**Product:** six-axis collaborative robot arm, 5 kg payload, 900 mm reach

**Who needs it**
- Small factories that load machines, pack and assemble beside people, without a fence.
- Operators teach it by hand, so it must be safe to touch.

**Performance**
- 5 kg anywhere within reach. Reach is 900 mm from the shoulder axis to the last joint's axis.
- 180°/s at every joint; repeatability ±0.03 mm.
- Base and the three wrist joints: a full turn each way. From upright on a pedestal, shoulder at least 120° and elbow at least 140° each way.
- Two shifts a day.

**Size and mass**
- 25 kg at most, including whatever fixes it to the stand.
- Footprint within the stand's round top, 250 mm across.

**Surroundings**
- 0 to 45 °C, IP54.
- ISO 10218-1 and ISO/TS 15066: stops on contact, holds its pose when power fails.
- Nothing outside that can snag.

**Must fit**
- Stand: four M8 threads on a 180 mm circle.
- Our tools: raised ring 70 mm across and 6 mm high, recess 50 mm across, six M5 threads on a 60 mm circle.
- Our control box: 48 V, 500 W, CAN, two-channel stop.
- Gripper supply at the tool: 24 V, 1 A.

**Volume and cost**
- 400 a year.
- Aim: €7,000 for parts and labour, without the control box. Tooling must pay back at this volume.

**Maker**
- A robot builder with machining, grinding, painting, electronics and assembly. Regular suppliers do moulding, sheet metal, forging, casting, extrusion, rubber, heat treatment and drive components.

The designer's answer:

**The shoulder decides the arm**

With the arm level, the payload alone puts 5 × 9.81 × 0.9 = 44 N·m on the shoulder, J2. The arm's own weight adds about 75, so J2 holds about 119 N·m. The elbow, J3, holds about 51 and the first wrist joint, J4, about 10. Every kilogram near the tool costs the shoulder nearly 9 N·m, so the wrist must be light.

**Links that pass each other**

If both links lie in one plane, the elbow stops when they touch. I put the upper arm 134 mm to the side of the base axis and bring the forearm back by 133. Folded, the two links have 33 mm between them.

A wrist with three crossing axes is shorter, but needs its own drives and shafts in the forearm. I use an offset wrist instead: three like joints, each 112 mm from the next. Upper arm, forearm and wrist make 413 + 375 + 112 = 900 mm.

**One joint layout, two sizes**

Each joint is a hollow module: strain wave gear, frameless motor, brake, encoder and drive board in line. A planetary gear is cheaper, but 3 arcminutes of backlash at 900 mm is 0.8 mm, against ±0.03.

One size throughout would save tooling. A large joint weighs about 4 kg and a small one 1.6, so large wrist joints would add 2.4 × 9.81 × (0.788 + 0.788 + 0.9) = 58 N·m at J2. That makes 177, and the gear may carry 140 on average. A third size for the elbow would save weight, but the cost aim rules out another set of parts for 400 pieces a year. J1 to J3 are large, with a 116 mm barrel, and J4 to J6 small, with 88.

**Torque at each axis**

- **J1 to J3:** the size 25 gear turns at 101:1, because its circular spline is the output. 180°/s needs 30 × 101 = 3,030 rpm. The motor gives 1.7 × 101 × 0.8 = 137 N·m; the gear is rated at 87 and the peak is held to 200. J1 carries no gravity on a level stand.
- **J4 to J6:** the size 17 gear is rated at 31 N·m, and the motor gives 0.45 × 101 × 0.7 = 32. Holding 5 kg at the tool face, 91 mm from J5, takes 4.5.
- **Brakes:** 2 × 101 = 202 N·m in the large joints, against 119 at J2, and 0.35 × 101 = 35 in the small, against 10 at J4. So the arm holds its pose when power fails.

J2 is the compromise. Its 119 N·m lies above the gear's rating and below its permitted average. The next gear size does not fit the 116 barrel. The controller therefore limits speed and duty at full stretch. A size 32 gear, rated at 178, would need a wider barrel and a third set of parts and take the arm past 25 kg, and full speed there takes 119 × 3.14 / 0.8 = 467 W at the motor's shaft, before the motor's own losses. Before release the buyer must accept these limits, or allow more than 25 kg and 500 W.

**Keeping the motor on the gear's axis**

The wave generator is pressed on the motor shaft, so the shaft must run true to the gear. The front plate carries a bearing deep inside the flexspline and has close pilots into both gear and housing. The rear plate sits in the same line of bores.

A loaded generator pushes the shaft toward the cap. A wave spring, set by a shim to 0.75 mm, resists with (2 − 0.75) × 123 = 154 N. It is solid after another 0.25 mm, before the encoder's 0.6 mm gap can close.

A thin tube turns with the output and carries its angle back to the encoder, which also reads the motor. The difference between the two, with motor current, senses contact. That saves six torque sensors.

**Couplings without a visible screw**

Outside flanges would catch sleeves. Each joint's output is a plug in a bored collar, clocked by a dowel and held by radial countersunk screws: 24 M3 in a large coupling, 16 M2.5 in a small one. The countersinks lie 0.1 mm nearer the collar's floor than the threads, so each screw draws the plug down. A large coupling is clamped with about 15 kN. On a 48 mm contact radius it opens near 15,000 × 0.048 / 2 = 360 N·m, against a peak of 200, or 250 at the base. A rubber band and the foam ring behind it hide the screws.

The links are screwed on from inside, with six M5 at each end. The forearm's root is the weakest end and should open at about 340 N·m.

**Castings and links**

An arm housing milled from solid starts as a block of about 118 × 116 × 131 mm, or 4.8 kg, most of it chips. I cast it in A356, which the foundry ages to T6. J2 and J3 share one housing and J5 and J6 another, so those two run at 800 a year and are meant for gravity dies. The shoulder housing, J4 housing, base, elbow and links, at 400 each, are sand cast.

The links are cored tubes with walls of about 3 mm, about 86 and 68 mm across at their waists. The peak 200 N·m puts about 21 MPa on the forearm's waist, against a yield of 165 and a fatigue strength of about 60. Disc, tool flange and inner plates are turned from 6061-T6. Motor shafts are 42CrMo4, hardened where seals run.

**Keeping water out and grease in**

At each turning seam, foam behind the rubber band presses an acetal ring on the housing. Caps and their lids are moulded in ABS, 1,200 a year of each size. A cap sits on a foam gasket, and a taped lid covers its screws. Two shaft seals and two O-rings hold the grease in each gear.

**Wiring and the stop**

An outside hose would snag, so the harness runs through every joint. The large tube has an 18 mm bore and the small one 10, each lined with 0.4 mm of PTFE. The power plug, 7.6 × 4.4 mm or 8.8 across corners, passes the small liner's 9.2. A slack loop above each board takes its share of the twist.

Three 48 V rails run up the arm. One feeds the motors. One feeds only brakes and gate drivers, so opening it stops the arm whatever the software does. The third keeps the logic and gripper alive. The tool board makes 24 V.

**Bought parts**

Gears with their output bearings, motors, brakes, encoders, ball bearings, seals and connectors are bought.

**Building and service**

The housings of J2, J3 and J4 are first screwed to their links, because the gear would cover some of the screws. Each joint is then built and tried on the bench. The shim is picked from gauged depths, and the front plate's run-out is checked before the gear goes on. The arm is then stacked from the base upward, with the harness threaded before each coupling closes.

For service, the lid peels off and three screws free the cap. Board, encoder and brake come out from there. A prop must carry the arm first, or it falls when a brake comes out. To reach a gear, board and encoder come out first, because the encoder's ring grips the tube; then band and foam are rolled aside and the coupling parted.

**Check against the brief**

- **5 kg at 900 mm, two shifts:** partly missed. The arm holds the load everywhere, but duty is limited at full stretch. The gears' life has still to be worked out from the buyer's work cycle.
- **180°/s:** to be tested at J1 and J3 to J6, whose motors must reach 3,030 rpm; missed at J2 when fully stretched with 5 kg.
- **Joint travel:** met. J4 makes its full turn with the tool pointing sideways, and J5 with the wrist unfolded, each clear by 112 − 44 − 44 = 24 mm. Not every pose allows it: the tool meets the forearm when the wrist is folded back and J5 points it that way. No axis has a stop. J2 is free to about 145° and J3 to about 165°. The controller must keep the links apart, since nothing mechanical does. A second processor on each drive board must watch these limits and contact, and by itself cut the power to its joint's bridge and brake; an alarm or silence on CAN must make the others do the same. The harness's life under the twist is to be tested.
- **Repeatability ±0.03 mm:** to be tested.
- **25 kg:** to be weighed. The specification is 21.9 kg with the disc; the pieces add up nearer 23.6. J2's larger gear would add about 1.4 kg, and its wider barrel more, which takes 23.6 past the limit.
- **Footprint 250 mm:** met, 226.
- **IP54, 0 to 45 °C:** to be tested. How hot the skin gets under an operator's hand must first be worked out from the losses of motors, gears, brakes and boards.
- **Contact stop and standards:** missed until the second processors are in, and then to be tested. Their circuit and program have still to be worked out, and how they read the joint on their own, since the encoder head has one lead and one supply. They must also leave brake and gate drivers powered while a person is being freed, though contact lasts, provided that the motor rail is dead. The brakes have no hand lever; freeing a person needs the control box or its battery unit. Every arm comes with that unit. An open brake alone would let the arm drop, so the joint's board first shorts the motor through the bridge's lower switches, whose drivers share the brakes' rail. The arm should then sink slowly, which is to be tested with 5 kg at full stretch.
- **Nothing to snag:** met between base and tool, where no cable runs outside the links; the supply cable leaves at the back of the base, and a gripper's lead at the side of the tool flange.
- **Stand and tool patterns:** met, with four 9 mm holes on 180 mm for the M8 screws, and at the tool a ring of 70 × 6, a recess of 50 and six M5 on 60.
- **48 V, 500 W, CAN, two-channel stop:** CAN reaches every board, and each stop channel opens a rail of its own. Brakes and gate drivers take 0.7 × 48 = 34 W and the logic rail 0.65 × 48 = 31, so the 500 W is met only if the controller holds all motors together to 435. The buyer must say whether the box can feed three separate rails.
- **Tool supply, 24 V 1 A:** just missed while the guiding button's lamp is lit, since the lamp shares the tool board's 1 A; the board's converter must be rated for both. Its 24 W and about 5 for the boards' electronics stay under the logic rail's 1 A fuse, 48 W.
- **€7,000:** not costed, nor is the battery unit that comes with every arm. Whether dies and moulds pay back at 400 arms a year isn't shown; they must be priced before they are ordered. Two joint sizes, shared housings, sand casting at 400 a year and no torque sensors serve the cost aim.

**An arm that may still fall or crush**

The second processors, which guard against crushing and falling, are not yet in the model that follows, and hold up its release, as does the test of how a freed arm sinks. So does J2, until the buyer has chosen between limited speed and duty and a heavier arm with more power.

design.py (build123d, millimetres) builds the pieces and their assembly, and ends with product, the parts list, where each made piece names the folder of its shop programs. Its other words: bodies: what moves as one, the first standing still; joins: how the copies of a body hold; joints: a tree, each at 0 in the pose drawn; couples: gears, screws, belts and cables; cables: drawn only; order: each copy with the way it comes from, and how far; show: about six seconds of the product at work; stands: false if it is held, hung or bolted down; mounted: what a wall, door or bench holds; yearly: how many are made in a year; spec: the ratings, loads, sizes and flows of such a product; drives: what moves each axis; tools: tool points with their payload; unit: two parts of one bought reducer or screw; tolerances: datums, sizes and fits that matter, by piece. Part 1 of 3:

FILE: design.py
"""Six-axis collaborative arm: 5 kg payload, 900 mm reach, six hollow strain-wave joints in two sizes."""
import functools
import math
from types import SimpleNamespace as Sizes

from build123d import *


# ------------------------------------------------------------------ general sizes
LEAD_IN = 0.5  # chamfer on bores, plugs and spigots
EDGE = 0.3  # the same on small shafts and thin rings
SLIP = 0.02  # radial clearance of a pilot; those that centre the motor shaft on the gear are transition fits, H6/js6
PLUG_PLAY, SPIGOT_PLAY = 0.015, 0.04  # the same where a plug enters a bored collar, and the disc's spigot the base
BOND = 0.03  # radial gap of a bonded seat
PRESS = 0.02  # interference of dowels, plugs and wave generators
FINE, CLOSE = 0.02, 0.05  # plus or minus, on faces that seat or set a room
REAM_ROOM = 0.6  # drilled hole under a machine reamer
STOCK = 1.8  # on the faces of a casting that are machined
ROUND = -1  # in an outline, ROUND * 3 is a corner of radius 3; a positive number is a chamfer
PITCH = {2: 0.4, 2.5: 0.45, 3: 0.5, 4: 0.7, 5: 0.8, 6: 1, 8: 1.25}
CLEARANCE, FINE_CLEARANCE = {2: 2.4, 2.5: 2.9, 3: 3.4, 4: 4.5, 5: 5.5, 6: 6.6, 8: 9}, {2.5: 2.7, 3: 3.2}  # ISO 273
CAP_HEAD = {2: (3.8, 2, 1.5), 2.5: (4.5, 2.5, 2), 3: (5.5, 3, 2.5), 4: (7, 4, 3), 5: (8.5, 5, 4), 6: (10, 6, 5)}  # ISO 4762: diameter, height, key
BUTTON_HEAD = {3: (5.7, 1.65, 2), 4: (7.6, 2.2, 2.5)}  # ISO 7380
COUNTERBORE = {2.5: 5, 3: 6, 4: 8, 6: 10.5}
COUNTERSINK, SUNK_HEAD = {2.5: 5.8, 3: 6.6}, {2.5: (4.7, 1.5, 2.4), 3: (5.5, 1.65, 2.8)}  # ISO 14581, 90 degrees: diameter, height, socket across its lobes
# Self-tapping steel inserts give the housings their threads, which lie deeper than a tap reaches
INSERT, INSERT_SUNK = {3: Sizes(d=5, pitch=0.5, hole=4.6, length=6), 4: Sizes(d=6.5, pitch=0.75, hole=6, length=8)}, 0.2
O_RING = Sizes(cord=1, wide=1.5, deep=0.75)  # and its groove

# ------------------------------------------------------------------ couplings
# A plug enters a bored collar, and a dowel in a slot clocks it. Radial countersunk screws under the band clamp its end on the collar's floor
LARGE_SEAT = Sizes(r=58, collar=54.5, plug=49.5, throat=47, length=17, screw_at=9, count=24, d=3, screw=10, pin=4, pin_length=8, pin_in=4.5)
SMALL_SEAT = Sizes(r=44, collar=39.5, plug=35, throat=32.5, length=12.5, screw_at=6.5, count=16, d=2.5, screw=10, pin=3, pin_length=6, pin_in=3.5)
# The jigs of collar and plug stand on the two faces that meet, so that no other length enters the draw
DRAW = 0.1  # the countersinks lie so much nearer the floor than the threads lie to the plug's end: every cone draws the plug down
PIN_PLAY = 0.06
BAND_GRIP = 0.5  # a band's bore is so much under the collar's radius
# Closed-cell EPDM foam, squeezed by a third: under each cap, and behind each slide ring, which it presses on the housing's nose
FOAM, FOAM_FITTED, SLIDE_RING = 3, 2, 0.5
# The links are screwed on from inside, so that their skin runs unbroken from end to end. A spigot centres each end, and a dowel in a slot clocks it
ARM_END = Sizes(r=55, spigot=50, circle=44, throat=37.5, angles=(0, 45, 135, 180, 225, 315), pin_circle=44, pin_angle=90, tapped=True)
WRIST_END = Sizes(r=43.5, spigot=39.5, circle=33.5, throat=27, angles=(0, 30, 150, 180, 210, 330), pin_circle=33.5, pin_angle=90, tapped=True)
# At the forearm's root the threads are in the elbow, and a long driver reaches the heads through the wrist's end
ROOT_END = Sizes(r=44.5, spigot=39.5, circle=20.5, throat=15, angles=(30, 90, 150, 210, 270, 330), pin_circle=32, pin_angle=180, tapped=False)
# spigot, play: its height and radial play; gap: between the painted rims; thick: under a head; ring: where it is tapped; seat, room: round and behind each head
END = Sizes(spigot=3, play=0.06, gap=0.25, thick=7, ring=10, d=5, screw=16, seat=5, room=6, pin=4, pin_length=10, pin_in=6, slot=6)
HEAD_SEAT, ROOT_SEAT = END.spigot - END.thick, END.spigot + END.thick

# ------------------------------------------------------------------ joint modules
# z runs along the joint's axis toward the cap, from the centre of the T; the side port points to +x. Round sizes are radii unless named d, save the O-rings' bores, which are diameters; d alone is the gear's screws.
LARGE = Sizes(
    name="Large", seat=LARGE_SEAT, d=4, r=58, out=72, ring=6, band=4,
    cut=35, slant=22, top=62, crown=5, lid=46.5, dome=3.5,
    # Size 25 hat-type strain wave gear with crossed roller bearing, its wave generator bored H6 to the shaft; bores of its two O-rings; the output flange's pocket
    gear_z=-60, spline=10, race=23, brim=3, gear=55, spline_r=42.5, flex=31.5, cam=12, gear_circle=51, gear_count=12, gear_screw=40, out_circle=38.5, out_count=16, out_screw=25,
    out_ring=66, front_ring=91, pocket=(19, 31, 7),
    # Frameless motor, its plates, bearings (6806), and the seals on both sides of the gear
    front=4, boss=24, boss_length=21, stator=42.5, air_gap=29, stack=18, winding=5, winding_room=1.5, rear_z=12, rear=4, rear_r=51.5, rear_circle=47.5, rear_screw=10,
    bearing=(15, 21, 7), seal=(14, 17.5, 4), nose_seal=(12.5, 16, 4), nose_drop=2.5, cam_seat=13, shaft_bore=10.75, rotor_seat=16.5, flat=12.6, tube=10,
    spring=Sizes(wide=3.4, waves=4, free=2),
    # Brake, encoders, their carrier with the tube's bearing (F6704), and board
    brake=35, brake_height=16, disc=27, brake_circle=31, brake_d=3, brake_screw=16, brake_grip=12, encoder=24, inner_encoder=16.5,
    carrier=43.5, leg=14, leg_circle=39, leg_sunk=5, guide=(10, 13.5, 4), post_circle=37.5, pad=(-26, -34, 10, -24), board=50, plug_x=35, harness_y=18, loop=12, phase_d=2,
    window=(44, -3, 37), notch=24, leads_y=-6,
)
SMALL = Sizes(
    name="Small", seat=SMALL_SEAT, d=3, r=44, out=55, ring=4, band=3,
    cut=27, slant=27, top=55, crown=4, lid=33, dome=2.5,
    # Size 17 gear
    gear_z=-45.5, spline=6.5, race=18, brim=2.5, gear=40, spline_r=30, flex=21.5, cam=8.5, gear_circle=37, gear_count=12, gear_screw=30, out_circle=27, out_count=16, out_screw=16,
    out_ring=45, front_ring=66, pocket=(14, 22, 5),
    # Motor, plates, bearings (6704) and seals
    front=3, boss=16, boss_length=15, stator=31.5, air_gap=19, stack=12, winding=4, winding_room=1, rear_z=8, rear=3, rear_r=39, rear_circle=35.5, rear_screw=8,
    bearing=(10, 13.5, 4), seal=(9, 12, 3), nose_seal=(8, 11, 3), nose_drop=2, cam_seat=8.5, shaft_bore=6.5, rotor_seat=11, flat=8.1, tube=6,
    spring=Sizes(wide=1.8, waves=3, free=1.4),
    # Brake, encoders, carrier, tube's bearing (F6701) and board
    brake=24, brake_height=14, disc=17.5, brake_circle=20.75, brake_d=2.5, brake_screw=12, brake_grip=8.5, encoder=18, inner_encoder=11.5,
    carrier=32, leg=11, leg_circle=28, leg_sunk=2, guide=(6, 9, 4), post_circle=27.5, pad=(-18, -25, 2, -20), board=36.5, plug_x=24, harness_y=11.7, loop=8.5, phase_d=1.3,
    window=(34, -4, 26), notch=16, leads_y=-4.5,
)
WALL, PORT_WALL = 4, 4.5  # cast walls
BLEND = 4  # between barrel and port
WINDOW_CORNER, CAST_CORNER = 7, 2.5
FLANGE_LIP = 3  # the output flange's pilot over the circular spline
CUP_ROOM = Sizes(wide=8, deep=1)  # in the output flange, under the flexspline's open end
NOSE = Sizes(land=2, angle=25, room=0.8)  # the shaft's land in the nose seal, the lead-in cone beyond it (DIN 3760), and the room before its end
# The gear is centred on the front plate, and that in a register beside the stator
GEAR_ROOM, DIAPHRAGM, GEAR_PILOT_ROOM = 0.1, 0.5, 0.7
REGISTER = Sizes(out=1.5, wide=2, high=2.5, deep=3)
TUBE_WALL, LINER_WALL, LINER_GRIP = 1, 0.4, 0.045
SPRING_ROOM = 1  # 0.85 to 1.4 at the limits of housing, plates, shaft and bearings
# The wave spring holds the shaft against the wave generator's thrust, and is solid before the encoder's gap closes. A shim ring, picked for each joint, leaves it its fitted height
SPRING = Sizes(fitted=0.75, strip=0.5, play=0.2)
SHIM = SPRING_ROOM - SPRING.fitted
BEARING_FIT, BEARING_SLIDE = 0.003, 0.005  # radial: k5 on the shaft, for bearings of C3 clearance; the rear outer ring slides under the wave spring
REAR_PILOT, REAR_RECESS, NOTCH_CORNER = 1.5, 1, 3.5
REAR_ANGLES = (45, 135, 225, 315)
POST_ANGLES = (60, 180, 300)
BRAKE_ANGLES, BRAKE_PLAY = (0, 120, 240), 0.05  # the disc's play on each flat
LEG_ANGLES, LEG_SCREW = (24, 120, 200, 280), 25  # uneven, so that the carrier fits one way only; the first leg holds the harness
CARRIER_FLOOR, BOARD_BOSS = 2.5, Sizes(wide=6, high=3, inward=3.5)
GUIDE_FLANGE = Sizes(wide=0.75, thick=0.8)
HEAD_ANGLES, HEAD_SCREW = (110, 230, 350), 4
SET_ANGLES, SET_SCREW = (135, 225), 2.5  # a key reaches them over the low side of the housing
STUD, POST_HEX, CAP_POST, CAP_SCREW = 6, 5, 5, 5
BOARD = 1.6
# Each encoder ring is slid up to a setting gauge on the rear plate and locked there, so that no chain of sizes decides its gap to the head
SENSOR_GAP, RING_ROOM = 0.6, 0.5
# Behind the head's coils the carrier is relieved, and a ferrite sheet keeps their field out of the aluminium
HEAD_RELIEF, FERRITE = 1, 0.5
PAD = 3.5  # the thermal pad, before the board squeezes it
CAP_TILT, CAP_WALL, CAP_FLOOR, CAP_DRAFT = 11, 2.5, 2, 1
LID_RECESS, LID_WALL, LID_RIM, LID_PLAY, LID_TAPER = 1.2, 1.5, 4, 0.4, 0.05
LID_TAPE = 0.5  # peelable foam tape: it holds the lid and seals the screw pockets, and is renewed when the cap has been off
TAB_ANGLES, TAB, TAB_PLAY = (40, 125, 235, 320), (2, 1.2, 3), 0.15  # radial, thick, deep
CAP_HOLE = 3.6
PRY_NOTCH = Sizes(wide=6, under=1, beside=2.5, deep=0.6, taper=15)  # lets a spudger under the lid's rim; the tape runs on unbroken behind it

for j in (LARGE, SMALL):  # levels along the axis
    j.nose = -j.out + j.ring + j.band + FOAM_FITTED + SLIDE_RING
    j.race_z = j.gear_z + j.spline
    j.brim_z = j.race_z + j.race
    j.front_z = j.brim_z + j.brim
    j.shoulder = j.front_z + j.front
    j.stack_z = j.shoulder + j.winding_room + j.winding
    j.stack_top = j.stack_z + j.stack
    j.rear_top = j.rear_z + j.rear
    j.brake_z = j.rear_top - REAR_RECESS
    j.brake_top = j.brake_z + j.brake_height
    j.spring_z = j.brake_z - 1.5 - SPRING_ROOM
    j.seal_z = j.front_z - j.boss_length + 1
    j.bearing_z = (j.seal_z + j.seal[2] + 1.5, j.spring_z - j.bearing[2])  # the front one deep in the flexspline, close to the wave generator
    j.bearing_top = j.bearing_z[0] + j.bearing[2]
    j.cam_z = j.gear_z + 1
    j.nose_seal_z = j.gear_z - j.nose_seal[2]
    j.cone_z = j.gear_z - NOSE.land
    j.shaft_z = j.cone_z - round(j.nose_drop / 2 / math.tan(math.radians(NOSE.angle)), 1)
    j.encoder_z = j.brake_top - 4
    j.shaft_top = j.brake_top + 2.8
    j.encoder_top = j.shaft_top + 2
    j.set_z = (j.brake_top + 1.1, j.encoder_top + 1.3)
    j.head_z = j.encoder_top + SENSOR_GAP
    j.floor_z = j.head_z + BOARD
    j.floor_top = j.floor_z + CARRIER_FLOOR
    j.board_z = j.floor_top + BOARD_BOSS.high
    j.board_top = j.board_z + BOARD
    j.guide_z = j.board_z - 0.6 - j.guide[2]
    j.tube_z = -j.out + LEAD_IN
    j.tube_top = j.board_z
    j.boss_z = j.board_top + CAP_POST
    j.cup = j.brake + 0.5
    j.head_circle = j.brake - 2
    j.relief = j.head_circle - 2
    j.inside = j.r - WALL
    j.gear_bore = j.gear + GEAR_ROOM
    j.gear_pilot = j.spline_r + 1
    j.register = j.stator + REGISTER.out

# A port ends in the collar for the next joint, or in the flange for a link
SHOULDER_PORT = Sizes(r=57.5, face=62, seat=LARGE_SEAT, flanged=False)
ARM_PORT = Sizes(r=ARM_END.r, face=70, seat=ARM_END, flanged=True)
WRIST_PORT = Sizes(r=WRIST_END.r, face=57, seat=SMALL_SEAT, flanged=False)
FOREARM_PORT = Sizes(r=WRIST_END.r, face=WRIST_PORT.face, seat=WRIST_END, flanged=True)

# ------------------------------------------------------------------ links
J2_TO_J3, J3_TO_J4 = 413, 375
ELBOW = Sizes(x=61, z=83, wide=57.5, narrow=ROOT_END.r, back=26, throat=5)  # back, throat: how far the outer and the inner arc rise from their chords
UPPER_ARM = Sizes(ends=(ARM_END, ARM_END), length=J2_TO_J3 - 2 * ARM_PORT.face, waist=42)
FOREARM = Sizes(ends=(ROOT_END, WRIST_END), length=J3_TO_J4 - ELBOW.z - FOREARM_PORT.face, waist=33)
KNEE = Sizes(at=35, drop=2, blend=800)  # each flank leaves its end at a lesser slope, and so swells a little
WAIST_BLEND, LINK_WALL = 150, 3

# ------------------------------------------------------------------ base and tool
DISC = Sizes(r=113, thick=14, round=5, hole_circle=90, mouth=11, hole_angles=(60, 150, 240, 330), spigot=55, spigot_height=3, earth=25)
BASE = Sizes(r=71, foot=4, height=73, top=57.5, inside=53.5, bolt_circle=64, bolts=6, bolt_seat=7, flute_end=13.5, flute_d=5, pin_angle=30, pin=5, pin_length=12, pin_out=5)
BASE_SOCKET = Sizes(angle=90, z=30, face=62, d=17, length=14, flange=30, thick=2.5, spot=31, circle=12, screws=4, screw=8)  # behind, between two flutes
# The harness is clamped to the disc, so that J1's twist never reaches the socket's terminals
CLAMP = Sizes(y=16, bore=2.8, liner=1, band=0.5, wide=9, reach=10, tab=14)
DISC_SCREW = 10  # M4, for the clamp and the earth lug
TOOL = Sizes(length=30, chamfer=3, ring=35, ring_height=6, recess=25, hole_circle=30, holes=6, hole_d=5, hole_depth=8, mouth=6, side_z=-13,
             ledge=-21, pocket=25, pocket_depth=2.5, board=31.5, board_circle=28.5, board_screw=6)
TOOL_MARKS = Sizes(centre=3, wide=1.5, long=4, deep=0.5)  # a centre spot in the recess, and J6's zero line beside the button
BUTTON = Sizes(d=12, bezel=14, face=43, length=18)
TOOL_PORT = Sizes(wide=22, high=11, corner=3, step=1.5, shoulder=39, back=30)
RATING_PLATE = Sizes(angle=100, bottom=-54, height=56, thick=0.3)
WRIST_ANGLE = 53

# ------------------------------------------------------------------ plugs and wires
# Both plugs of the harness pass a wrist's liner, so that every length comes crimped and tested
POWER = Sizes(wide=8, high=5, socket=9, plug=7)  # motor rail and return
BUS = Sizes(wide=8, high=4, socket=6, plug=5)  # logic rail, return, safe rail and CAN
PHASES = Sizes(wide=11, high=5.5, socket=9, plug=7, y=-11)
LEAD = Sizes(wide=6, high=4.5, socket=6, plug=3, y=-0.5)  # brake, encoder and button
PORT_LEAD = Sizes(wide=12, high=4.5, socket=6, plug=3)
PLUG_PITCH, TUBE_PLUG_X, TOOL_PLUG_X, ENCODER_ANGLE = 8.2, -12, -9, 90
PACK, LOOP_HEIGHT = 1.2, 9  # the harness lies two by two round its thinnest wire, each so far off the middle; its slack loop stands so far over the board
TIE = Sizes(wide=2.5, thick=1, head=4, x=1, hole=3, holes=7)
WIRE_PITCH, WIRE_BEND, LEAD_BEND = 2.6, 8.5, 7


def tan(angle):
    return math.tan(math.radians(angle))


def polar(r, angle):
    return r * math.cos(math.radians(angle)), r * math.sin(math.radians(angle))


def spaced(count, half=False):
    return [360 * (k + half / 2) / count for k in range(count)]


# ================================================================== sketches and hole forms
def half_section(corners):
    """The half section of a round piece, from corners (r, z) or (r, z, chamfer or ROUND * radius)."""
    with BuildSketch(Plane.XZ) as section:
        Polygon(*[corner[:2] for corner in corners], align=None)
        for r, z, edge in (corner for corner in corners if len(corner) == 3):
            vertex = section.vertices().sort_by_distance((r, z, 0))[0]
            chamfer(vertex, edge) if edge > 0 else fillet(vertex, -edge)
    return section.sketch


def ring_outline(inner, outer, z0, z1, edge=None):
    return [(r, z, edge) if edge else (r, z) for r, z in ((inner, z0), (outer, z0), (outer, z1), (inner, z1))]


def turned(corners):
    with BuildPart() as part:
        revolve(half_section(corners), Axis.Z)
    return part.part


def drilled_depth(d, thread):
    return thread + 2 * PITCH[d]


@functools.cache
def tapped(d, thread):
    """A blind tapped hole that runs down from z = 0, with the drill's run-out and point."""
    core, depth = (d - PITCH[d]) / 2, drilled_depth(d, thread)
    return turned([(0, 1), (d / 2, 1), (d / 2, -thread), (core, -thread), (core, -depth), (0, -depth - core * tan(20))])


def drilled(d, depth):
    """A blind hole that runs down from z = 0, with the drill's point."""
    return turned([(0, 1), (d / 2, 1), (d / 2, -depth), (0, -depth - d / 2 * tan(20))])


def countersink(d):
    return turned([(0, 0), (d / 2, 0), (0, -d / 2)])


def o_ring_radius(bore):
    return (bore + O_RING.cord) / 2


def o_ring_groove(bore, low):
    r = o_ring_radius(bore)
    return half_section(ring_outline(r - O_RING.wide / 2, r + O_RING.wide / 2, low, low + O_RING.deep))


def thread_for(d, reach):
    """Depth of thread for a screw that goes in by reach."""
    return round(reach + 1.6 * PITCH[d], 1)


def on_circle(r, angles, z=0, down=False):
    return [Pos(*polar(r, angle), z) * Rot(180 * down, 0, 0) for angle in angles]


def radial(r, angles, z):
    """Places on a cylinder, each with its z pointing outward."""
    return [Rot(0, 0, angle) * Pos(r, 0, z) * Rot(0, 90, 0) for angle in angles]


def cut_plane(j):
    return Plane((0, 0, j.cut), x_dir=(1, 0, tan(j.slant)), z_dir=(-tan(j.slant), 0, 1))


def top_plane(j):
    return Plane((0, 0, j.top), x_dir=(1, 0, tan(CAP_TILT)), z_dir=(-tan(CAP_TILT), 0, 1))


def port_mouth(port):
    return Plane((port.face, 0, 0), x_dir=(0, 0, 1), z_dir=(1, 0, 0)).location


# ================================================================== couplings
def collar_outline(seat):
    return [(seat.plug, 0), (seat.collar, 0), (seat.collar, seat.length, LEAD_IN), (seat.plug, seat.length, LEAD_IN)]


def slot_floor(seat):
    return seat.screw_at - seat.pin / 2 - 0.5


def screw_top(seat):
    """A head's distance from the axis; it bears on the far side of its countersink, and its rim lies under the collar's skin all round."""
    return seat.collar - (COUNTERSINK[seat.d] - seat.d) / 2 + SUNK_HEAD[seat.d][1] + DRAW / 2


def countersinks(seat, r):
    return radial(r, spaced(seat.count, half=True), seat.screw_at - DRAW)


def plug_thread(seat):
    return thread_for(seat.d, seat.screw - (screw_top(seat) - seat.plug))


def make_collar(seat):
    """The collar with its countersinks and dowel slot, standing on z = 0."""
    with BuildPart() as part:
        revolve(half_section(collar_outline(seat)), Axis.Z)
        with Locations(countersinks(seat, seat.collar + 1)):
            CounterSinkHole(FINE_CLEARANCE[seat.d] / 2, COUNTERSINK[seat.d] / 2 + 1, depth=seat.collar - seat.plug + 2, counter_sink_angle=90)
        with Locations((seat.plug, 0, slot_floor(seat))):
            Box(16, seat.pin + PIN_PLAY, seat.length, align=(Align.CENTER, Align.CENTER, Align.MIN), mode=Mode.SUBTRACT)
    return part.part


def end_screws(end, z):
    """Each with its z toward the head."""
    return on_circle(end.circle, end.angles, z, down=end.tapped)


def end_pin(end, z):
    return on_circle(end.pin_circle, [end.pin_angle], z, down=True)[0]


def make_spigot(end):
    return turned([(end.throat, 0), (end.spigot - END.play, 0), (end.spigot - END.play, END.spigot, LEAD_IN), (end.throat, END.spigot, LEAD_IN)])


def pin_slot(end):
    with BuildPart() as part:
        with BuildSketch(Plane.XY.offset(HEAD_SEAT)):
            with Locations(polar(end.pin_circle, end.pin_angle)):
                SlotOverall(END.slot, END.pin + PIN_PLAY, rotation=end.pin_angle)
        extrude(amount=END.thick)
    return part.part


def screw_seats(end):
    """The screws' holes and the seat of their heads, on the side of the joint that isn't tapped."""
    side = -1 if end.tapped else 1
    with BuildPart() as part:
        with BuildSketch(Plane.XY.offset(END.spigot + side * END.thick)):
            Circle(end.circle + END.seat)
        extrude(amount=side * END.room)
        with BuildSketch(Plane.XY.offset(END.spigot)):
            with Locations([polar(end.circle, angle) for angle in end.angles]):
                Circle(CLEARANCE[END.d] / 2)
        extrude(amount=side * END.thick)
    return part.part


def pin_hole(d, depth, run_out=0.1):
    """A reamed dowel hole that runs down from z = 0; the drill goes deeper by run_out."""
    core = d / 2 - 0.1
    return turned([(0, 1), (d / 2, 1), (d / 2, -depth), (core, -depth), (core, -depth - run_out), (0, -depth - run_out - core * tan(20))])


def seam_ring_outline(j):
    return ring_outline(j.seat.collar + BOND, j.r, 0, j.ring, EDGE)


def make_seam_ring(j):
    with BuildPart() as part:
        revolve(half_section(seam_ring_outline(j)), Axis.Z)
    return part.part


def make_seam_band(j):
    """It covers the coupling screws."""
    return flat_ring(j.seat.collar - BAND_GRIP, j.r, j.band)


def flat_ring(inner, outer, thick):
    with BuildPart() as part:
        with BuildSketch():
            Circle(outer)
            Circle(inner, mode=Mode.SUBTRACT)
        extrude(amount=thick)
    return part.part


def slide_ring_radii(j):
    return j.seat.collar + 0.2, j.r - 0.3


def make_slide_ring(j):
    return flat_ring(*slide_ring_radii(j), SLIDE_RING)


def seam_gasket_radii(j):
    return j.seat.collar + 0.1, j.r - 0.3


def make_seam_gasket(j):
    return flat_ring(*seam_gasket_radii(j), FOAM)


# ================================================================== housings
def tee(j, port):
    """Barrel and port, blended, and longer than the housing."""
    with BuildPart() as part:
        Cylinder(j.r, 4 * j.r, rotation=(0, 0, 180))
        with BuildSketch(Plane.YZ):
            Circle(port.r)
        extrude(amount=2 * j.r)
        fillet(part.edges().filter_by(lambda edge: edge.geom_type not in (GeomType.LINE, GeomType.CIRCLE)), BLEND)
    return part.part


def port_pocket(j, port, end):
    """The hollow of the port: it narrows to the throat behind the mouth, and is open to the barrel on both sides of the stator's ring."""
    inside, throat, back = port.r - PORT_WALL, port.seat.throat, HEAD_SEAT - STOCK if port.flanged else -PORT_WALL
    with BuildPart() as part:
        with Locations(port_mouth(port)):
            add(turned([(0, -port.face), (inside, -port.face), (inside, back, ROUND * CAST_CORNER), (throat, back), (throat, end - port.face), (0, end - port.face)]))
        with Locations((0, 0, j.shoulder - STOCK)):
            Cylinder(j.r, j.rear_z - j.shoulder + 2 * STOCK, rotation=(0, 0, 180), align=(Align.CENTER, Align.CENTER, Align.MIN), mode=Mode.SUBTRACT)
    return part.part


def housing_bore_outline(j):
    step, ledge = j.stator - 1, j.shoulder + REGISTER.deep
    return [(0, j.nose - 1), (j.gear_bore + LEAD_IN + 1, j.nose - 1), (j.gear_bore, j.nose + LEAD_IN), (j.gear_bore, j.shoulder), (j.register, j.shoulder, EDGE), (j.register, ledge),
            (j.stator, ledge, LEAD_IN), (j.stator, j.stack_top), (step, j.stack_top), (step, j.rear_z), (j.inside, j.rear_z), (j.inside, 2 * j.r), (0, 2 * j.r)]


def gear_inserts(j):
    return on_circle(j.gear_circle, spaced(j.gear_count, half=True), j.shoulder, down=True)


def rear_inserts(j):
    return on_circle(j.rear_circle, REAR_ANGLES, j.rear_z)


def insert_depths(j):
    """Of the holes for the gear's screws and for the rear plate's."""
    return [max(INSERT[j.d].length, reach) + 1 for reach in (j.race_z + j.gear_screw - j.shoulder, j.rear_screw - j.rear)]


def window(j):
    """The cable way from the port: a pocket beside the stator, and open to the board room over the rear plate"""
    wide, low, high = j.window
    with BuildPart() as part:
        with BuildSketch(Plane.YZ.offset(j.r + WALL)) as outline:
            with Locations((0, (low + high) / 2)):
                RectangleRounded(wide, high - low, WINDOW_CORNER)
        extrude(amount=j.stator - j.r)
        fillet(part.faces().sort_by(Axis.X)[0].edges(), CAST_CORNER)
        add(split(extrude(outline.sketch, -j.r, mode=Mode.PRIVATE), Plane.XY.offset(j.rear_z - 1), mode=Mode.PRIVATE))
    return part.part


def make_housing(j, port):
    with BuildPart() as part:
        add(tee(j, port))
        split(bisect_by=Plane.XY.offset(j.nose), keep=Keep.TOP)
        split(bisect_by=cut_plane(j), keep=Keep.BOTTOM)
        split(bisect_by=Plane.YZ.offset(port.face), keep=Keep.BOTTOM)
        add(port_pocket(j, port, port.face + 1), mode=Mode.SUBTRACT)
        # Room of the gear, seats of stator and both plates
        revolve(half_section(housing_bore_outline(j)), Axis.Z, mode=Mode.SUBTRACT)
        add(window(j), mode=Mode.SUBTRACT)
        with Locations(port_mouth(port)):
            if port.flanged:
                add(make_spigot(port.seat))
                add([screw_seats(port.seat), pin_slot(port.seat)], mode=Mode.SUBTRACT)
            else:
                add(make_collar(port.seat))
        for places, depth in zip((gear_inserts(j), rear_inserts(j)), insert_depths(j)):
            with Locations(places):
                add(drilled(INSERT[j.d].hole, depth), mode=Mode.SUBTRACT)
    return part.part


def make_rating_plate():
    p = RATING_PLATE
    with BuildPart() as part:
        with BuildSketch(Plane.XZ.rotated((0, 0, 180 - p.angle / 2))):
            with Locations((LARGE.r, p.bottom)):
                Rectangle(p.thick, p.height, align=(Align.MIN, Align.MIN))
        revolve(axis=Axis.Z, revolution_arc=p.angle)
    return part.part


# ================================================================== caps
def cap_envelope(j, wall=0.0, roof=0.0):
    """The drafted skirt under the leaning top, running on below the rim; its axis stands aside so that the slanted rim is flush all round."""
    with BuildPart() as part:
        with Locations((j.r * tan(j.slant) * tan(CAP_DRAFT), 0, j.cut)):
            Cone(j.r - wall + j.r * tan(CAP_DRAFT), j.r - wall - j.r * tan(CAP_DRAFT), 2 * j.r, rotation=(0, 0, 180))
        split(bisect_by=top_plane(j).offset(-roof), keep=Keep.BOTTOM)
        fillet(part.faces().filter_by(GeomType.PLANE).sort_by(Axis.Z)[-1].edges(), j.crown - wall)
    return part.part


def rim_plane(j):
    return cut_plane(j).offset(FOAM_FITTED)


def cap_hollows(j):
    """What the outside of the cap loses: the lid's recess with its pry notch, and three screw pockets under the lid."""
    floor, pocket = j.boss_z + CAP_FLOOR, BUTTON_HEAD[3][0] / 2 + 0.25
    with BuildPart() as part:
        with Locations(top_plane(j).location):
            add(turned([(0, -LID_RECESS), (j.lid + LID_PLAY - LID_TAPER, -LID_RECESS), (j.lid + LID_PLAY + LID_TAPER, LID_RECESS), (0, LID_RECESS)]))
        notch = PRY_NOTCH
        with BuildSketch(top_plane(j).offset(-LID_RECESS - notch.deep)):
            with Locations((j.lid - notch.under, 0)):
                RectangleRounded(notch.under + notch.beside, notch.wide, 1, align=(Align.MIN, Align.CENTER))
        extrude(amount=2 * LID_RECESS + notch.deep, taper=-notch.taper)
        rise = [j.top + polar(j.post_circle, angle)[0] * tan(CAP_TILT) - floor for angle in POST_ANGLES]
        for place, high in zip(on_circle(j.post_circle, POST_ANGLES, floor), rise):
            with Locations(place):
                add(turned([(0, -CAP_FLOOR), (CAP_HOLE / 2, -CAP_FLOOR), (CAP_HOLE / 2 + 0.05, 0), (pocket, 0), (pocket + high * tan(1), high), (0, high)]))
    return part.part


def cap_room(j):
    """The inside of the cap, less its screw bosses and ribs."""
    with BuildPart() as part:
        add(cap_envelope(j, CAP_WALL, LID_RECESS + CAP_FLOOR))
        with Locations(on_circle(j.post_circle, POST_ANGLES, j.boss_z)):
            Cone(4.7, 4.7 + 30 * tan(1), 30, align=(Align.CENTER, Align.CENTER, Align.MIN), mode=Mode.SUBTRACT)
        add(cap_ribs(j), mode=Mode.SUBTRACT)
    return part.part


def cap_ribs(j):
    """Ribs whose ends stand below the rim and locate the cap in the housing's bore, two uphill and two downhill, and take a hand's push on it."""
    radial_size, thick, deep = TAB
    edge = j.inside - TAB_PLAY
    with BuildPart() as part:
        for angle in TAB_ANGLES:
            rim = j.cut + polar(edge, angle)[0] * tan(j.slant)
            with BuildSketch(Plane.XY.offset(rim - deep).rotated((0, 0, angle))):
                with Locations((edge - radial_size, 0)):
                    Rectangle(8, thick, align=(Align.MIN, Align.CENTER))
            extrude(amount=j.top + 15 - rim, taper=-0.5)
            wall = Rot(0, 0, angle) * Pos(edge, 0, rim) * Rot(0, CAP_DRAFT, 0) * Box(10, 4 * thick, 8 * deep, align=(Align.MIN, Align.CENTER, Align.CENTER), mode=Mode.PRIVATE)
            add(split(wall, rim_plane(j), Keep.BOTTOM, Mode.PRIVATE), mode=Mode.SUBTRACT)
    return part.part


def cap_tabs(j):
    with BuildPart() as part:
        add(cap_ribs(j))
        split(bisect_by=rim_plane(j), keep=Keep.BOTTOM)
    return part.part


def make_cap(j):
    with BuildPart() as part:
        add(cap_envelope(j))
        split(bisect_by=rim_plane(j), keep=Keep.TOP)
        add(cap_room(j), mode=Mode.SUBTRACT)
        add(cap_tabs(j))
        add(cap_hollows(j), mode=Mode.SUBTRACT)
    return part.part


def dome_section(r, z, rise, below):
    """A spherical crown of that radius and rise, on the corners below it."""
    sphere = (r * r + rise * rise) / (2 * rise)
    with BuildSketch(Plane.XZ) as section:
        with BuildLine():
            RadiusArc((0, z + rise), (r, z), sphere)
            Polyline((r, z), *below, (0, z + rise))
        make_face()
    return section.sketch


def lid_outside(j):
    return dome_section(j.lid, 0, j.dome, [(j.lid - LID_TAPER, -LID_RECESS), (0, -LID_RECESS)])


def lid_inside(j):
    return dome_section(j.lid - LID_RIM, -LID_RECESS, j.dome - LID_WALL + LID_RECESS, [(0, -LID_RECESS)])


def make_lid(j):
    with BuildPart() as part:
        revolve(lid_outside(j), Axis.Z)
        revolve(lid_inside(j), Axis.Z, mode=Mode.SUBTRACT)
    return part.part


def lid_tape_radii(j):
    return j.lid - LID_RIM, j.lid - 0.2


def make_lid_tape(j):
    return flat_ring(*lid_tape_radii(j), LID_TAPE)


def gasket_ellipses(j):
    """Half axes of the gasket's outer and inner edge."""
    return [(r / math.cos(math.radians(j.slant)), r) for r in (j.r - 0.5, j.inside + 0.3)]


def make_gasket(j):
    outer, inner = gasket_ellipses(j)
    with BuildPart() as part:
        with BuildSketch():
            Ellipse(*outer)
            Ellipse(*inner, mode=Mode.SUBTRACT)
        extrude(amount=FOAM)
    return part.part


# ================================================================== the joint's own parts, all
def output_flange_outline(j):
    """Plug, pilot over the circular spline, then down by steps: seat of the nose seal, room for the shaft's nose, seat of the tube."""
    plug, lip, tube, floor = j.seat.plug - PLUG_PLAY, j.gear_z + FLANGE_LIP, j.tube + BOND, j.shaft_z - NOSE.room
    room, seal = j.nose_seal[0] + 1, j.nose_seal[1]
    return [(j.tube - TUBE_WALL, -j.out, EDGE), (plug, -j.out, LEAD_IN), (plug, lip, LEAD_IN), (j.spline_r, lip, LEAD_IN), (j.spline_r, j.gear_z), (seal, j.gear_z, EDGE),
            (seal, j.nose_seal_z), (room, j.nose_seal_z), (room, floor), (tube, floor, EDGE), (tube, j.tube_z), (j.tube - TUBE_WALL, j.tube_z)]


def output_angles(j):
    """In a small joint the coupling's threads reach in between the gear's output screws."""
    return spaced(j.out_count)


def output_sunk(j):
    return CAP_HEAD[j.d][1] + 1


def make_output_flange(j):
    seat = j.seat
    with BuildPart() as part:
        revolve(half_section(output_flange_outline(j)), Axis.Z)
        revolve(half_section(ring_outline(j.flex - CUP_ROOM.wide, j.flex, j.gear_z - CUP_ROOM.deep, j.gear_z)), Axis.Z, mode=Mode.SUBTRACT)
        revolve(o_ring_groove(j.out_ring, j.gear_z - O_RING.deep), Axis.Z, mode=Mode.SUBTRACT)
        revolve(half_section(ring_outline(*j.pocket[:2], -j.out, j.pocket[2] - j.out)), Axis.Z, mode=Mode.SUBTRACT)
        with Locations(on_circle(j.out_circle, output_angles(j), -j.out, down=True)):
            CounterBoreHole(CLEARANCE[j.d] / 2, COUNTERBORE[j.d] / 2, output_sunk(j), depth=j.gear_z + j.out)
        with Locations(radial(seat.plug, spaced(seat.count, half=True), seat.screw_at - j.out)):
            add(tapped(seat.d, plug_thread(seat)), mode=Mode.SUBTRACT)
        with Locations(radial(seat.plug, [0], seat.screw_at - j.out)):
            add(pin_hole(seat.pin - PRESS, seat.pin_in), mode=Mode.SUBTRACT)
    return part.part


def cable_tube_outline(j):
    return ring_outline(j.tube - TUBE_WALL, j.tube - SLIP, j.tube_z, j.tube_top, EDGE)


def make_cable_tube(j):
    with BuildPart() as part:
        revolve(half_section(cable_tube_outline(j)), Axis.Z)
    return part.part


def ground_seats(j):
    """Radius, from and to: land of the nose seal, wave generator's seat, land of the shaft seal, and both bearing seats."""
    cam_top, bearing = j.cam_z + j.cam, j.bearing[0] + BEARING_FIT
    return [(j.nose_seal[0], j.cone_z, j.cam_z), (j.cam_seat + PRESS / 2, j.cam_z, cam_top), (j.seal[0], cam_top, j.bearing_z[0] - 0.5), (bearing, j.bearing_z[0] - 0.5, j.bearing_top),
            (bearing, j.bearing_z[1], j.spring_z + 1)]


def brake_seat(j):
    """From and to; four flats on it drive the brake disc."""
    return j.spring_z + 1, j.encoder_z - RING_ROOM


def encoder_seat(j):
    return j.nose_seal[0] - SLIP


def shaft_outline(j, stock=0.0):
    """From the front: lead-in cone, four ground seats, rotor stop and seat, rear bearing seat, brake seat, encoder seat. stock is left for the grinder."""
    (land, *_), *front, (bearing, low, high) = ground_seats(j)
    stop, brake, step = j.rotor_seat + 2, j.seal[0] - SLIP, brake_seat(j)[1]
    return [(j.shaft_bore, j.shaft_z), (land - j.nose_drop / 2, j.shaft_z), (land + stock, j.cone_z + stock / tan(NOSE.angle)), (land + stock, j.cam_z),
            *(corner for r, z0, z1 in front for corner in ((r + stock, z0, EDGE), (r + stock, z1))),
            (j.rotor_seat, j.bearing_top), (j.rotor_seat, j.stack_z - 2), (stop, j.stack_z - 2), (stop, j.stack_z), (j.rotor_seat - BOND, j.stack_z), (j.rotor_seat - BOND, low, EDGE),
            (bearing + stock, low), (bearing + stock, high, EDGE), (brake, high), (brake, step, EDGE), (encoder_seat(j), step), (encoder_seat(j), j.shaft_top, EDGE), (j.shaft_bore, j.shaft_top)]


def make_motor_shaft(j):
    low, high = brake_seat(j)
    with BuildPart() as part:
        revolve(half_section(shaft_outline(j)), Axis.Z)
        with BuildSketch(Plane.XY.offset(low)):
            Circle(j.rotor_seat + 2)
            Rectangle(2 * j.flat, 2 * j.flat, mode=Mode.SUBTRACT)
        extrude(amount=high - low, mode=Mode.SUBTRACT)
    return part.part


def front_plate_outline(j):
    """Boss, pilot for the gear, flange, ring that enters the housing's register, then the seats of bearing and seal. It is warmed to go over the bearing."""
    end, lip, bore = j.front_z - j.boss_length, j.seal[0] + 0.8, j.bearing[1]
    pilot_z, ring_z, ring = j.brim_z + DIAPHRAGM + GEAR_PILOT_ROOM, j.shoulder + REGISTER.high, j.register - REGISTER.wide
    return [(lip, end), (j.boss, end, 1), (j.boss, pilot_z), (j.gear_pilot, pilot_z, EDGE), (j.gear_pilot, j.front_z), (j.gear, j.front_z, EDGE), (j.gear, j.shoulder, LEAD_IN),
            (j.register, j.shoulder), (j.register, ring_z, EDGE), (ring, ring_z, EDGE), (ring, j.shoulder), (bore + EDGE, j.shoulder, EDGE), (bore + EDGE, j.bearing_top + 1), (bore, j.bearing_top),
            (bore, j.bearing_z[0]), (j.seal[1], j.bearing_z[0], EDGE), (j.seal[1], j.seal_z), (lip, j.seal_z)]


def make_front_plate(j):
    with BuildPart() as part:
        revolve(half_section(front_plate_outline(j)), Axis.Z)
        revolve(o_ring_groove(j.front_ring, j.front_z), Axis.Z, mode=Mode.SUBTRACT)
        with Locations(on_circle(j.gear_circle, spaced(j.gear_count, half=True), j.shoulder)):
            Hole(CLEARANCE[j.d] / 2)
    return part.part


def rear_plate_outline(j):
    pilot, hub, lip, bore = j.stator - 1, j.bearing[1] + 3, j.bearing[1] - 2.5, j.bearing[1] + BEARING_SLIDE
    pilot_z, hub_z, lip_z = j.rear_z - REAR_PILOT, j.bearing_z[1], j.spring_z + SPRING_ROOM
    return [(bore, hub_z, EDGE), (hub, hub_z, EDGE), (hub, pilot_z), (pilot, pilot_z, EDGE), (pilot, j.rear_z), (j.rear_r, j.rear_z, EDGE), (j.rear_r, j.rear_top, EDGE),
            (j.carrier, j.rear_top, EDGE), (j.carrier, j.brake_z), (lip, j.brake_z), (lip, lip_z), (bore, lip_z)]


def make_rear_plate(j):
    with BuildPart() as part:
        revolve(half_section(rear_plate_outline(j)), Axis.Z)
        # Way for the motor leads and the harness
        with BuildSketch(Plane.XY.offset(j.rear_top)):
            with Locations((j.cup, 0)):
                RectangleRounded(j.r, j.notch, NOTCH_CORNER, align=(Align.MIN, Align.CENTER))
        extrude(amount=-j.rear - REAR_PILOT, mode=Mode.SUBTRACT)
        with Locations(on_circle(j.rear_circle, REAR_ANGLES, j.rear_top)):
            Hole(CLEARANCE[j.d] / 2)
        with Locations(on_circle(j.leg_circle, LEG_ANGLES, j.brake_z)):
            Hole(3 / 2)
        with Locations(on_circle(j.brake_circle, BRAKE_ANGLES, j.brake_z)):
            Hole(j.brake_d / 2)
    return part.part


def carrier_top(j):
    """Radius and height of the bearing's hub, and the radius at which the board's bosses begin."""
    return j.guide[1] + 2 * GUIDE_FLANGE.wide, j.guide_z + j.guide[2] - GUIDE_FLANGE.thick, j.post_circle - BOARD_BOSS.inward


def carrier_outline(j):
    """A cup over the brake, piloted in the rear plate's recess. It runs warm, so retaining compound holds the tube's bearing in a slip seat."""
    bore, outside, (_, seat, ring) = j.guide[1] + SLIP / 2, j.carrier - SLIP, carrier_top(j)
    return [(bore, j.floor_z + HEAD_RELIEF), (j.relief, j.floor_z + HEAD_RELIEF), (j.relief, j.floor_z), (j.cup, j.floor_z), (j.cup, j.brake_z, LEAD_IN),
            (outside, j.brake_z, EDGE), (outside, j.board_z), (ring, j.board_z), (ring, seat), (bore, seat, EDGE)]


def gaps_between(inner, outer, angles, wide, z):
    """A ring, less the bars that stay standing in it."""
    with BuildSketch(Plane.XY.offset(z)) as sketch:
        Circle(outer)
        Circle(inner, mode=Mode.SUBTRACT)
        with Locations([Rot(0, 0, angle) for angle in angles]):
            Rectangle(outer + 1, wide, align=(Align.MIN, Align.CENTER), mode=Mode.SUBTRACT)
    return sketch.sketch


def make_encoder_carrier(j):
    """It holds the encoder head and the tube's bearing on one axis, carries board and cap, and leads the bridge's heat into the housing."""
    hub, _, ring = carrier_top(j)
    with BuildPart() as part:
        revolve(half_section(carrier_outline(j)), Axis.Z)
        extrude(gaps_between(j.cup - 1, j.carrier + 1, LEG_ANGLES, j.leg, j.brake_z), amount=j.floor_z - j.brake_z, mode=Mode.SUBTRACT)
        revolve(half_section(ring_outline(hub, ring, j.floor_top, j.board_z)), Axis.Z, mode=Mode.SUBTRACT)
        extrude(gaps_between(ring - 1, j.carrier + 1, POST_ANGLES, BOARD_BOSS.wide, j.floor_top), amount=BOARD_BOSS.high, mode=Mode.SUBTRACT)
        with Locations(on_circle(j.leg_circle, LEG_ANGLES, j.floor_top)):
            CounterBoreHole(CLEARANCE[3] / 2, COUNTERBORE[3] / 2, j.leg_sunk)
        with Locations(on_circle(j.post_circle, POST_ANGLES, j.board_z)):
            Hole(3 / 2)
        with Locations(on_circle(j.head_circle, HEAD_ANGLES, j.floor_top)):
            Hole(2 / 2)
    return part.part


def tie_holes(loop):
    return [(TIE.x, 2 * loop + side * TIE.holes / 2) for side in (-1, 1)]


def board_flat(j):
    return j.plug_x + 3


def make_drive_board(j):
    with BuildPart() as part:
        with BuildSketch():
            Circle(j.board)
            with Locations((board_flat(j), 0)):
                Rectangle(j.board, 2 * j.board, align=(Align.MIN, Align.CENTER), mode=Mode.SUBTRACT)
            Circle(j.tube + 1, mode=Mode.SUBTRACT)
            with Locations([polar(j.post_circle, angle) for angle in POST_ANGLES]):
                Circle(3.2 / 2, mode=Mode.SUBTRACT)
            with Locations(tie_holes(j.loop)):
                Circle(TIE.hole / 2, mode=Mode.SUBTRACT)
        extrude(amount=BOARD)
    return part.part


def drive_sockets(j):
    """Each socket's mouth on the drive board: x, y and the way that it faces."""
    ends = {"tube": (TUBE_PLUG_X, 2 * j.loop), "port": (j.plug_x, j.harness_y)}
    harness = {f"{end} {name}": (x - kind.plug, y + side * PLUG_PITCH / 2, 0) for end, (x, y) in ends.items() for name, kind, side in (("power", POWER, -1), ("bus", BUS, 1))}
    return {**harness, "motor": (j.plug_x - PHASES.plug, PHASES.y, 0), "brake": (j.plug_x - LEAD.plug, LEAD.y, 0), "encoder": (*polar(j.board - 2.5 - LEAD.plug, ENCODER_ANGLE), ENCODER_ANGLE)}


# ================================================================== links
def link_end(end):
    """The corners of one end, from the inner knee round the ring, the recess and the rim to the outer knee."""
    knee, back = end.r - KNEE.drop, END.spigot + END.ring
    return [(knee - LINK_WALL, KNEE.at, ROUND * WAIST_BLEND), (end.r - LINK_WALL - KNEE.drop * back / KNEE.at, back, ROUND * CAST_CORNER), (end.throat, back), (end.throat, END.spigot, LEAD_IN),
            (end.spigot, END.spigot), (end.spigot, END.gap, LEAD_IN), (end.r, END.gap, EDGE), (knee, KNEE.at, ROUND * KNEE.blend)]


def other_end(link, corners):
    return [(r, link.length - z, *edge) for r, z, *edge in corners[::-1]]


def link_outline(link):
    """One end, the waist and the other end, then back along the cored inside."""
    (near, far), middle = (link_end(end) for end in link.ends), link.length / 2
    return [*near, (link.waist, middle, ROUND * WAIST_BLEND), *other_end(link, far), (link.waist - LINK_WALL, middle, ROUND * WAIST_BLEND)]


def link_mouths(link):
    """Each end, with the mouth that it stands on."""
    return list(zip((Location(), Pos(0, 0, link.length) * Rot(180, 0, 0)), link.ends))


def make_link(link):
    with BuildPart() as part:
        revolve(half_section(link_outline(link)), Axis.Z)
        for mouth, end in link_mouths(link):
            if end.tapped:
                with Locations([mouth * place for place in end_screws(end, END.spigot)]):
                    Hole(END.d / 2, depth=END.ring + 1)
            else:
                add(mouth * screw_seats(end), mode=Mode.SUBTRACT)
            with Locations(mouth * end_pin(end, END.spigot)):
                add(pin_hole(END.pin - PRESS, END.pin_in), mode=Mode.SUBTRACT)
    return part.part

ELBOW_MOUTHS = (Plane((ELBOW.x, 0, 0), x_dir=(0, 0, 1), z_dir=(1, 0, 0)).location, Plane((0, 0, ELBOW.z), x_dir=(-1, 0, 0), z_dir=(0, 0, 1)).location)


def elbow_sections(hollow=False, count=9):
    """Ellipses that span from the elbow's back to its throat; the hollow's wall thickens toward the collar."""
    e, sections = ELBOW, []
    back = Edge.make_three_point_arc(*bowed((e.x, 0, -e.wide), (-e.narrow, 0, e.z), e.back))
    throat = Edge.make_three_point_arc(*bowed((e.x, 0, e.wide), (e.narrow, 0, e.z), e.throat))
    for k in range(count):
        t = k / (count - 1)
        a, b = back @ t, throat @ t
        wall = WALL + (e.wide - LARGE_SEAT.throat - WALL) * (1 - t) ** 6 if hollow else 0
        plane = Plane((a + b) / 2, x_dir=b - a, z_dir=(b - a).cross(Vector(0, 1, 0)))
        sections.append(Face(Wire([Edge.make_ellipse((b - a).length / 2 - wall, e.wide + (e.narrow - e.wide) * t - wall, plane)])))
    return sections


def bowed(start, end, rise):
    start, end = Vector(start), Vector(end)
    return start, (start + end) / 2 + Vector(0, -1, 0).cross(end - start).normalized() * rise, end


def elbow_hollow():
    """Along the bend up to the forearm's flange, and on through its throat."""
    with BuildPart() as part:
        loft(elbow_sections(hollow=True))
        split(bisect_by=Plane.XY.offset(ELBOW.z + END.spigot - END.ring), keep=Keep.BOTTOM)
        fillet(part.faces().sort_by(Axis.Z)[-1].edges(), CAST_CORNER)
        with Locations(ELBOW_MOUTHS[1]):
            Cylinder(ROOT_END.throat, END.ring - END.spigot, align=(Align.CENTER, Align.CENTER, Align.MAX))
    return part.part


def make_elbow():
    with BuildPart() as part:
        loft(elbow_sections())
        add(elbow_hollow(), mode=Mode.SUBTRACT)
        with Locations(ELBOW_MOUTHS[0]):
            add(make_collar(LARGE_SEAT))
        with Locations(ELBOW_MOUTHS[1]):
            add(make_spigot(ROOT_END))
            add(pin_slot(ROOT_END), mode=Mode.SUBTRACT)
            with Locations(end_screws(ROOT_END, END.spigot)):
                Hole(END.d / 2, depth=END.ring + 1)
    return part.part


# ================================================================== base and tool
def disc_outline():
    spigot, top = DISC.spigot - SPIGOT_PLAY, DISC.thick + DISC.spigot_height
    return [(0, 0), (DISC.r, 0, LEAD_IN), (DISC.r, DISC.thick, ROUND * DISC.round), (spigot, DISC.thick), (spigot, top, LEAD_IN), (0, top)]


DISC_THREAD, EARTH_POINT = thread_for(4, DISC_SCREW - 1), polar(DISC.earth, BASE_SOCKET.angle + 180)
CLAMP_POINT = tuple((Rot(0, 0, BASE_SOCKET.angle - 90) * Pos(-CLAMP.reach, CLAMP.y)).position)[:2]
CLAMP_Z = CLAMP.bore + CLAMP.liner + CLAMP.band


def make_mounting_disc():
    with BuildPart() as part:
        revolve(half_section(disc_outline()), Axis.Z)
        with Locations(on_circle(DISC.hole_circle, DISC.hole_angles, DISC.thick)):
            Hole(CLEARANCE[8] / 2)
            add(countersink(DISC.mouth), mode=Mode.SUBTRACT)
        # Threads and dowel for the base, the earth point and the harness clamp's thread
        with Locations(on_circle(BASE.bolt_circle, spaced(BASE.bolts), DISC.thick)):
            Hole(6 / 2)
        with Locations(on_circle(BASE.bolt_circle, [BASE.pin_angle], DISC.thick)):
            add(pin_hole(BASE.pin - PRESS, BASE.pin_length - BASE.pin_out, REAM_ROOM), mode=Mode.SUBTRACT)
        with Locations([(*point, DISC.thick + DISC.spigot_height) for point in (EARTH_POINT, CLAMP_POINT)]):
            add(tapped(4, DISC_THREAD), mode=Mode.SUBTRACT)
    return part.part


def base_outline():
    b, register = BASE, DISC.spigot_height + 1
    return [(DISC.spigot, 0, LEAD_IN), (b.r, 0, LEAD_IN), (b.r, b.foot), (b.top, b.height), (LARGE_SEAT.throat, b.height), (b.inside, register), (DISC.spigot, register)]


def flute_ends():
    """The lowest point of each flute, with z square to the cone."""
    slope = (BASE.r - BASE.top) / (BASE.height - BASE.foot)
    return [place * Rot(0, -math.degrees(math.atan(slope)), 0) for place in radial(BASE.r - slope * (BASE.flute_end - BASE.foot), spaced(BASE.bolts), BASE.flute_end)]


BASE_SOCKET_PLACE = radial(BASE_SOCKET.face, [BASE_SOCKET.angle], BASE_SOCKET.z)[0]
SOCKET_ANGLES, SOCKET_THREAD = spaced(BASE_SOCKET.screws, half=True), thread_for(3, BASE_SOCKET.screw - BASE_SOCKET.thick)


def make_base():
    b = BASE
    with BuildPart() as part:
        revolve(half_section(base_outline()), Axis.Z)
        # The flutes are the bolts' counterbores, breaking out of the cone
        with Locations(on_circle(b.bolt_circle, spaced(b.bolts), b.height)):
            CounterBoreHole(CLEARANCE[6] / 2, COUNTERBORE[6] / 2, b.height - b.bolt_seat)
        with Locations(flute_ends()):  # rounded, so that no foil is left
            Hole(b.flute_d / 2, depth=3)
        with Locations(on_circle(b.bolt_circle, [b.pin_angle], 0, down=True)):
            add(pin_hole(b.pin + SLIP, b.pin_out + 1, REAM_ROOM), mode=Mode.SUBTRACT)
        with Locations(BASE_SOCKET_PLACE):
            Cylinder(BASE_SOCKET.spot / 2, 10, align=(Align.CENTER, Align.CENTER, Align.MIN), mode=Mode.SUBTRACT)
            Hole(BASE_SOCKET.d / 2, depth=20)
            with Locations(on_circle(BASE_SOCKET.circle, SOCKET_ANGLES)):
                add(tapped(3, SOCKET_THREAD), mode=Mode.SUBTRACT)
        with Locations((0, 0, b.height)):
            add(make_collar(LARGE_SEAT))
    return part.part


TOOL_FACE = -TOOL.length - TOOL.ring_height


def tool_outline():
    t, floor = TOOL, TOOL.ledge - TOOL.pocket_depth
    return [(0, -t.length), (t.recess, -t.length), (t.recess, TOOL_FACE, LEAD_IN), (t.ring, TOOL_FACE, 1), (t.ring, -t.length), (SMALL.r, -t.length, t.chamfer), (SMALL.r, 0, EDGE),
            (SMALL_SEAT.throat, 0), (SMALL_SEAT.throat, t.ledge), (t.pocket, t.ledge), (t.pocket, floor), (0, floor)]


TOOL_BOARD_THREAD = thread_for(3, TOOL.board_screw - BOARD)
BUTTON_PLACE = radial(BUTTON.face, [0], TOOL.side_z)[0]
TOOL_PORT_PLANE = Plane((0, -TOOL_PORT.shoulder, TOOL.side_z), x_dir=(1, 0, 0), z_dir=(0, -1, 0))


def tool_port_sketch(inset):
    with BuildSketch(TOOL_PORT_PLANE) as sketch:
        RectangleRounded(TOOL_PORT.wide - 2 * inset, TOOL_PORT.high - 2 * inset, TOOL_PORT.corner)
    return sketch.sketch


def make_tool_flange():
    t = TOOL
    with BuildPart() as part:
        revolve(half_section(tool_outline()), Axis.Z)
        add(make_collar(SMALL_SEAT))
        with Locations(on_circle(t.hole_circle, spaced(t.holes, half=True), TOOL_FACE, down=True)):
            add(tapped(t.hole_d, t.hole_depth), mode=Mode.SUBTRACT)
            add(countersink(t.mouth), mode=Mode.SUBTRACT)
        with Locations(on_circle(t.board_circle, POST_ANGLES, t.ledge)):
            add(tapped(3, TOOL_BOARD_THREAD), mode=Mode.SUBTRACT)
        with Locations(BUTTON_PLACE):
            Cylinder(BUTTON.bezel / 2 + 0.25, 5, align=(Align.CENTER, Align.CENTER, Align.MIN), mode=Mode.SUBTRACT)
            Hole(BUTTON.d / 2, depth=14)
        with Locations(on_circle(0, [0], -t.length, down=True)):
            add(countersink(TOOL_MARKS.centre), mode=Mode.SUBTRACT)
        with BuildSketch(Plane.YZ.offset(SMALL.r - TOOL_MARKS.deep)):
            SlotOverall(2 * TOOL_MARKS.long, TOOL_MARKS.wide, rotation=90)
        extrude(amount=1, mode=Mode.SUBTRACT)
        extrude(tool_port_sketch(0), amount=10, mode=Mode.SUBTRACT)
        extrude(tool_port_sketch(TOOL_PORT.step), amount=TOOL_PORT.back - TOOL_PORT.shoulder, mode=Mode.SUBTRACT)
    return part.part


def make_tool_board():
    with BuildPart() as part:
        with BuildSketch():
            Circle(TOOL.board)
            with Locations([polar(TOOL.board_circle, angle) for angle in POST_ANGLES]):
                Circle(3.2 / 2, mode=Mode.SUBTRACT)
            with Locations(tie_holes(SMALL.loop)):
                Circle(TIE.hole / 2, mode=Mode.SUBTRACT)
        extrude(amount=BOARD)
    return part.part


TOOL_SOCKETS = {"bus": (TOOL_PLUG_X - BUS.plug, 2 * SMALL.loop + PACK, 0), "button": (6, 0, 0), "port": (0, -11, 270)}


# ================================================================== bought parts
def make_screw(d, length, button=False):
    head, high, key = (BUTTON_HEAD if button else CAP_HEAD)[d]
    crown = [(head / 2, 0.15 * high), (0.42 * head, 0.55 * high), (0.23 * head, high)] if button else [(head / 2, high, d / 10)]
    with BuildPart() as part:
        revolve(half_section([(0, -length), (d / 2, -length, 0.12 * d), (d / 2, 0), (head / 2, 0), *crown, (0, high)]), Axis.Z)
        with BuildSketch(Plane.XY.offset(high)):
            RegularPolygon(key / 2, 6, major_radius=False)
        extrude(amount=-0.55 * high, mode=Mode.SUBTRACT)
    return part.part


def make_countersunk_screw(d, length):
    head, high, socket = SUNK_HEAD[d]
    with BuildPart() as part:
        revolve(half_section([(0, -length), (d / 2, -length, 0.1 * d), (d / 2, -high), (head / 2, (head - d) / 2 - high), (head / 2, 0), (0, 0)]), Axis.Z)
        with BuildSketch():
            RegularPolygon(socket / 2, 6)
        extrude(amount=-0.3 * d, mode=Mode.SUBTRACT)
    return part.part


def make_set_screw(d, length):
    with BuildPart() as part:
        revolve(half_section([(0, -length), (d / 2, -length, 0.12 * d), (d / 2, 0), (0, 0)]), Axis.Z)
        with BuildSketch():
            RegularPolygon(0.45 * d / 2, 6, major_radius=False)
        extrude(amount=-d / 2, mode=Mode.SUBTRACT)
    return part.part


def make_insert(d):
    insert = INSERT[d]
    return turned([(d / 2, -insert.length), (insert.d / 2, -insert.length, LEAD_IN), (insert.d / 2, 0), (d / 2, 0)])


def make_o_ring(bore):
    with BuildPart() as part:
        Torus(o_ring_radius(bore), O_RING.cord / 2)
    return part.part


def make_dowel(d, length):
    return turned([(0, 0), (d / 2, 0, d / 10), (d / 2, length, d / 10), (0, length)])


def post_thread(length):
    return min(length - 1, 7)


def make_standoff(length, stud):
    with BuildPart() as part:
        with BuildSketch():
            RegularPolygon(POST_HEX / 2, 6, major_radius=False)
        extrude(amount=length)
        Cylinder(1.5, stud, align=(Align.CENTER, Align.CENTER, Align.MAX))
        with Locations((0, 0, length)):
            Hole(1.5, depth=post_thread(length))
    return part.part


def raceway(r, z, size):
    """The row of balls or rollers, drawn as a ridge of the inner ring."""
    return [(r, z - size), (r + size, z), (r, z + size)]


def make_bearing_ring(j, outer):
    bore, outside, wide = j.bearing
    if outer:
        return turned([(outside - 1.5, 0), (outside, 0, EDGE), (outside, wide, EDGE), (outside - 1.5, wide), *raceway(outside - 1.5, wide / 2, 0.7)[::-1]])
    body = outside - 1.55
    return turned([(bore, 0, EDGE), (j.rotor_seat, 0), (j.rotor_seat, 0.4), (body, 0.4), *raceway(body, wide / 2, 0.7), (body, wide - 0.4), (j.rotor_seat, wide - 0.4), (j.rotor_seat, wide), (bore, wide, EDGE)])


def make_guide_ring(j, outer):
    """The flanged bearing that steadies the cable tube; it turns at the joint's speed, and the tube is free to slide in it."""
    bore, outside, wide = j.guide
    middle, flange, seat = outside - 1.2, outside + GUIDE_FLANGE.wide, wide - GUIDE_FLANGE.thick
    if outer:
        return turned([(middle, 0), (outside, 0, 0.2), (outside, seat), (flange, seat), (flange, wide), (middle, wide), *raceway(middle, wide / 2, 0.6)[::-1]])
    return turned([(bore, 0, 0.2), (middle - 0.05, 0), *raceway(middle - 0.05, wide / 2, 0.6), (middle - 0.05, wide), (bore, wide, 0.2)])


def make_output_outer_ring(j):
    bore = j.spline_r + 1
    with BuildPart() as part:
        revolve(half_section([(bore, j.race_z), (j.gear - SLIP, j.race_z, EDGE), (j.gear - SLIP, j.brim_z), (bore, j.brim_z), *raceway(bore, j.race_z + j.race * 0.7, 3)[::-1]]), Axis.Z)
        with Locations(on_circle(j.gear_circle, spaced(j.gear_count, half=True), j.brim_z)):
            Hole(CLEARANCE[j.d] / 2)
    return part.part
